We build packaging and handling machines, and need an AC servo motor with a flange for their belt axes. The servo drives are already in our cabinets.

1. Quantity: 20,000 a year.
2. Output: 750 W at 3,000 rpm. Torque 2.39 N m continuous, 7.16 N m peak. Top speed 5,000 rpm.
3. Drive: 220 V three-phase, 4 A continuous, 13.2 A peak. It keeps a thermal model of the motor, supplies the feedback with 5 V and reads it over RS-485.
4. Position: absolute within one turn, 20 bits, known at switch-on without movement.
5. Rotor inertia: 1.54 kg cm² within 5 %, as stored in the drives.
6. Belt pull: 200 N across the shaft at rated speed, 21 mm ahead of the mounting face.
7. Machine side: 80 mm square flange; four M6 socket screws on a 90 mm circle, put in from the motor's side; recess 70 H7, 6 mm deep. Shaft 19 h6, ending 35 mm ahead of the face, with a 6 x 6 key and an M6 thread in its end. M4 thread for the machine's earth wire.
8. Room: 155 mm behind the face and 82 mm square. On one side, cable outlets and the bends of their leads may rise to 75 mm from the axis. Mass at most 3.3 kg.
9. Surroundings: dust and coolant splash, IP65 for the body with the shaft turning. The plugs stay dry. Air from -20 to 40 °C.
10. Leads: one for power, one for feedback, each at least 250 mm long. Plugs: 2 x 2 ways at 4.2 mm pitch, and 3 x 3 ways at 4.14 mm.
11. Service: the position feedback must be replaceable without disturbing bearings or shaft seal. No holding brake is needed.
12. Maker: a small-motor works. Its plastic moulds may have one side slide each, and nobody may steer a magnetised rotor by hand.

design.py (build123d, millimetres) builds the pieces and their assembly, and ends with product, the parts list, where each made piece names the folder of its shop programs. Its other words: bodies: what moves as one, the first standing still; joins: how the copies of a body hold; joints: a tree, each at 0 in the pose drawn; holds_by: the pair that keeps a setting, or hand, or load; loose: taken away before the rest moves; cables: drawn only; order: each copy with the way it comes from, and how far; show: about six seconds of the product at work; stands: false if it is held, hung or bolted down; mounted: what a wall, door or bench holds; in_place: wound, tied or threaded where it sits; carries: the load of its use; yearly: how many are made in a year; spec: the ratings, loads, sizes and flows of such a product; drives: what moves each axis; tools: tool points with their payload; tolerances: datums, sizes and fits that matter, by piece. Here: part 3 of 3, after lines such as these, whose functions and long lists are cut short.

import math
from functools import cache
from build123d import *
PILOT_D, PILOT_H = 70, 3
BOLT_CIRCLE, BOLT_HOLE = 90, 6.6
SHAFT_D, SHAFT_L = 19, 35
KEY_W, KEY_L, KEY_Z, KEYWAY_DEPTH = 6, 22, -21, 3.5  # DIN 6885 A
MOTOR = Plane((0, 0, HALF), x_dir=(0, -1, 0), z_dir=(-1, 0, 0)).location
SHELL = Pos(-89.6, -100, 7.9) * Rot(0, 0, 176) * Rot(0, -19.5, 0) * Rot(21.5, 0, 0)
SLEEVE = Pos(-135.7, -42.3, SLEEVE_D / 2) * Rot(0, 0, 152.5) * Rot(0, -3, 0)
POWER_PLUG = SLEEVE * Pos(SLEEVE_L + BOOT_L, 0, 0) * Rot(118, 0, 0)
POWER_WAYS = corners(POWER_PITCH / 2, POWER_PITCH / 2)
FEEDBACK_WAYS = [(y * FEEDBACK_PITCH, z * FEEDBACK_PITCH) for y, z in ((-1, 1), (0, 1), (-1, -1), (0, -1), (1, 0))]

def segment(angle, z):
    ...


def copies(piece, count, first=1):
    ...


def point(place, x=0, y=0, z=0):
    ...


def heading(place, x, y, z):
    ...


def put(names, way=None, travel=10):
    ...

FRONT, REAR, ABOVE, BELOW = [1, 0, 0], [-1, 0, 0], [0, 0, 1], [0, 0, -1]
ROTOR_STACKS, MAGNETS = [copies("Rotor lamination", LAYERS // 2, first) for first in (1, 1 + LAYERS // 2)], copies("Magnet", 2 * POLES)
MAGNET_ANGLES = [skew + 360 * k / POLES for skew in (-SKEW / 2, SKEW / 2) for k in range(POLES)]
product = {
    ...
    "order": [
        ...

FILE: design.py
        {"group": "rotor", "steps": [
            put("Shaft-1"), put("Balance plate-1", REAR, 95), put("@rotor stack 1", REAR, 95), put("@rotor stack 2", REAR, 70), put("Balance plate-2", REAR, 40),
            *[put(name, heading(segment(angle, 0), 0, 1, 0)) for name, angle in zip(MAGNETS, MAGNET_ANGLES)],
            {"put": ["Magnet band-1"], "in_place": "wound"}, put(["Rear inner ring-1", "Rear outer ring-1"], REAR, 25)]},
        {"group": "retainer", "steps": [put("Retainer-1"), put("Shaft seal-1", FRONT)]},
        {"group": "shield", "steps": [put("Rear shield-1"), put("Wave washer-1", FRONT, 20), put("Bearing O-ring-1", FRONT, 15),
                                      put("Earth lug-1", FRONT), put("Lock washer-1", FRONT), put("Earth screw-1", FRONT)]},
        {"group": "hub", "steps": [put("Encoder hub-1"), put("Sensor magnet-1", REAR)]},
        {"group": "board", "steps": [put("Encoder board-1"), put("Board socket-1", REAR)]},
        {"group": "cover", "steps": [put("Encoder cover-1"), put("Gland block-1", ABOVE), put("Gland O-ring-1", ABOVE), put("Gland-1", ABOVE)]},
        {"group": "box", "steps": [put("Outlet box-1"), put("Grommet-1", FRONT), put("Cable clamp-1", BELOW, 15), put(copies("Clamp screw", 2), BELOW, 15)]},
        {"group": "power plug", "steps": [put("Power plug-1"), put(copies("Contact", len(POWER_WAYS)), heading(POWER_PLUG, -1, 0, 0), 22),
                                          put("Boot-1", heading(SLEEVE, -1, 0, 0)), put("Sleeve-1", heading(SLEEVE, -1, 0, 0))]},
        {"group": "feedback plug", "steps": [
            put("Feedback plug-1"), put(copies("Contact", len(FEEDBACK_WAYS), len(POWER_WAYS) + 1), heading(SHELL, -1, 0, 0), 25),
            put("Lower shell-1", heading(SHELL, 0, 0, -1), 12), put("Upper shell-1", heading(SHELL, 0, 0, 1), 12), put(copies("Shell screw", 2), heading(SHELL, 0, 0, 1), 12)]},
        {"group": "wound housing", "steps": [
            # Housing and stator are both at 120 C. The stator slides in on one-part, heat-curing epoxy of class F, and is turned until its dowel drops into the way.
            # It cures against the shoulder at 120 C, without cooling in between; the housing then shrinks onto the bond, and presses on it in service.
            put("Housing-1"), put("@stator", REAR, 85),
            # The four cores pass gasket, slot and notch, and come out at the open rear. There the phases are soldered into their forks, and the lug is crimped on.
            put("Box gasket-1", ABOVE), put("@box", ABOVE), put(copies("Box screw", 2), ABOVE, 20)]},
        # The shaft stands on a hollow anvil, by the shoulder behind its rear journal, under a centre. The housing comes down over it on guide posts, to a stop.
        put("@rotor"),
        put("@wound housing", FRONT, 140),
        # A sleeve on its inner ring presses the front bearing onto the collar: the force goes down the shaft into the anvil, and through no balls.
        put(["Front inner ring-1", "Front outer ring-1"], FRONT, 60),
        put("Circlip-1", FRONT, 45),
        put("Retainer O-ring-1", FRONT, 45),
        put("@retainer", FRONT, 45),
        put(copies("Retainer screw", 4), FRONT, 15),
        # A nest on the pilot and the output end holds the rotor off the stator, while the motor is turned over and closed.
        # The shield goes over the tail with its lug toward the board's notch, and is turned to its screw holes on the way down.
        put("@shield", REAR, 25),
        put(copies("Shield screw", 4), REAR, 15),
        put("@hub", REAR, 12),
        put("Hub screw-1", ABOVE),
        put("Encoder base-1", REAR, 15),
        put("@board", REAR),
        put(copies("Encoder screw", 3), REAR, 25),
        put("Board plug-1", ABOVE),
        put("Cover O-ring-1", REAR, 30),
        put("@cover", REAR, 35),
        put(copies("Cover screw", 4), REAR, 45),
        put("@power plug", ABOVE),
        put("@feedback plug", ABOVE),
        put("Key-1", ABOVE),
        put("Earth label-1", ABOVE),
        put(["Hot label-1", "Hammer label-1"], [0, -1, 0]),
        put("Rating label-1", [0, 1, 0]),
        put("Shaft cap-1", FRONT, 35),
    ],
    "show": [
        {"move": {"cap": 45}, "seconds": 1},
        {"move": {"shaft": 90}, "seconds": 0.7},
        {"move": {"shaft": -90}, "seconds": 0.9},
        {"move": {"shaft": 1080}, "seconds": 2.6, "steady": True},
        {"move": {"cap": 0}, "seconds": 0.8},
    ],
    "stands": False,
    "mounted": ["Housing-1"],
    "carries": [{"on": ["Shaft-1"], "newtons": 200}],
    # The output end fits the user's hub, and the pilot the machine's recess.
    "tolerances": {"Shaft": {"features": [{"at": [0, -SHAFT_D / 2, KEY_Z], "size": "h6"}]},
                   "Housing": {"features": [{"at": [0, -PILOT_D / 2, -PILOT_H / 2], "size": "h7"}]}},
    "spec": {
        "grams": 2900, "volts": 220, "watts": 750, "ip": 65,
        "mates": [["Housing-1", f"PCD {BOLT_CIRCLE}"], ["Housing-1", "M4"], ["Shaft-1", "M6"]],
        "loads": [{"joint": "shaft", "newton_metres": 7.16}, {"on": "Shaft-1", "newtons": 200, "way": [0, 0, -1], "at": point(MOTOR, z=KEY_Z)}],
    },
}
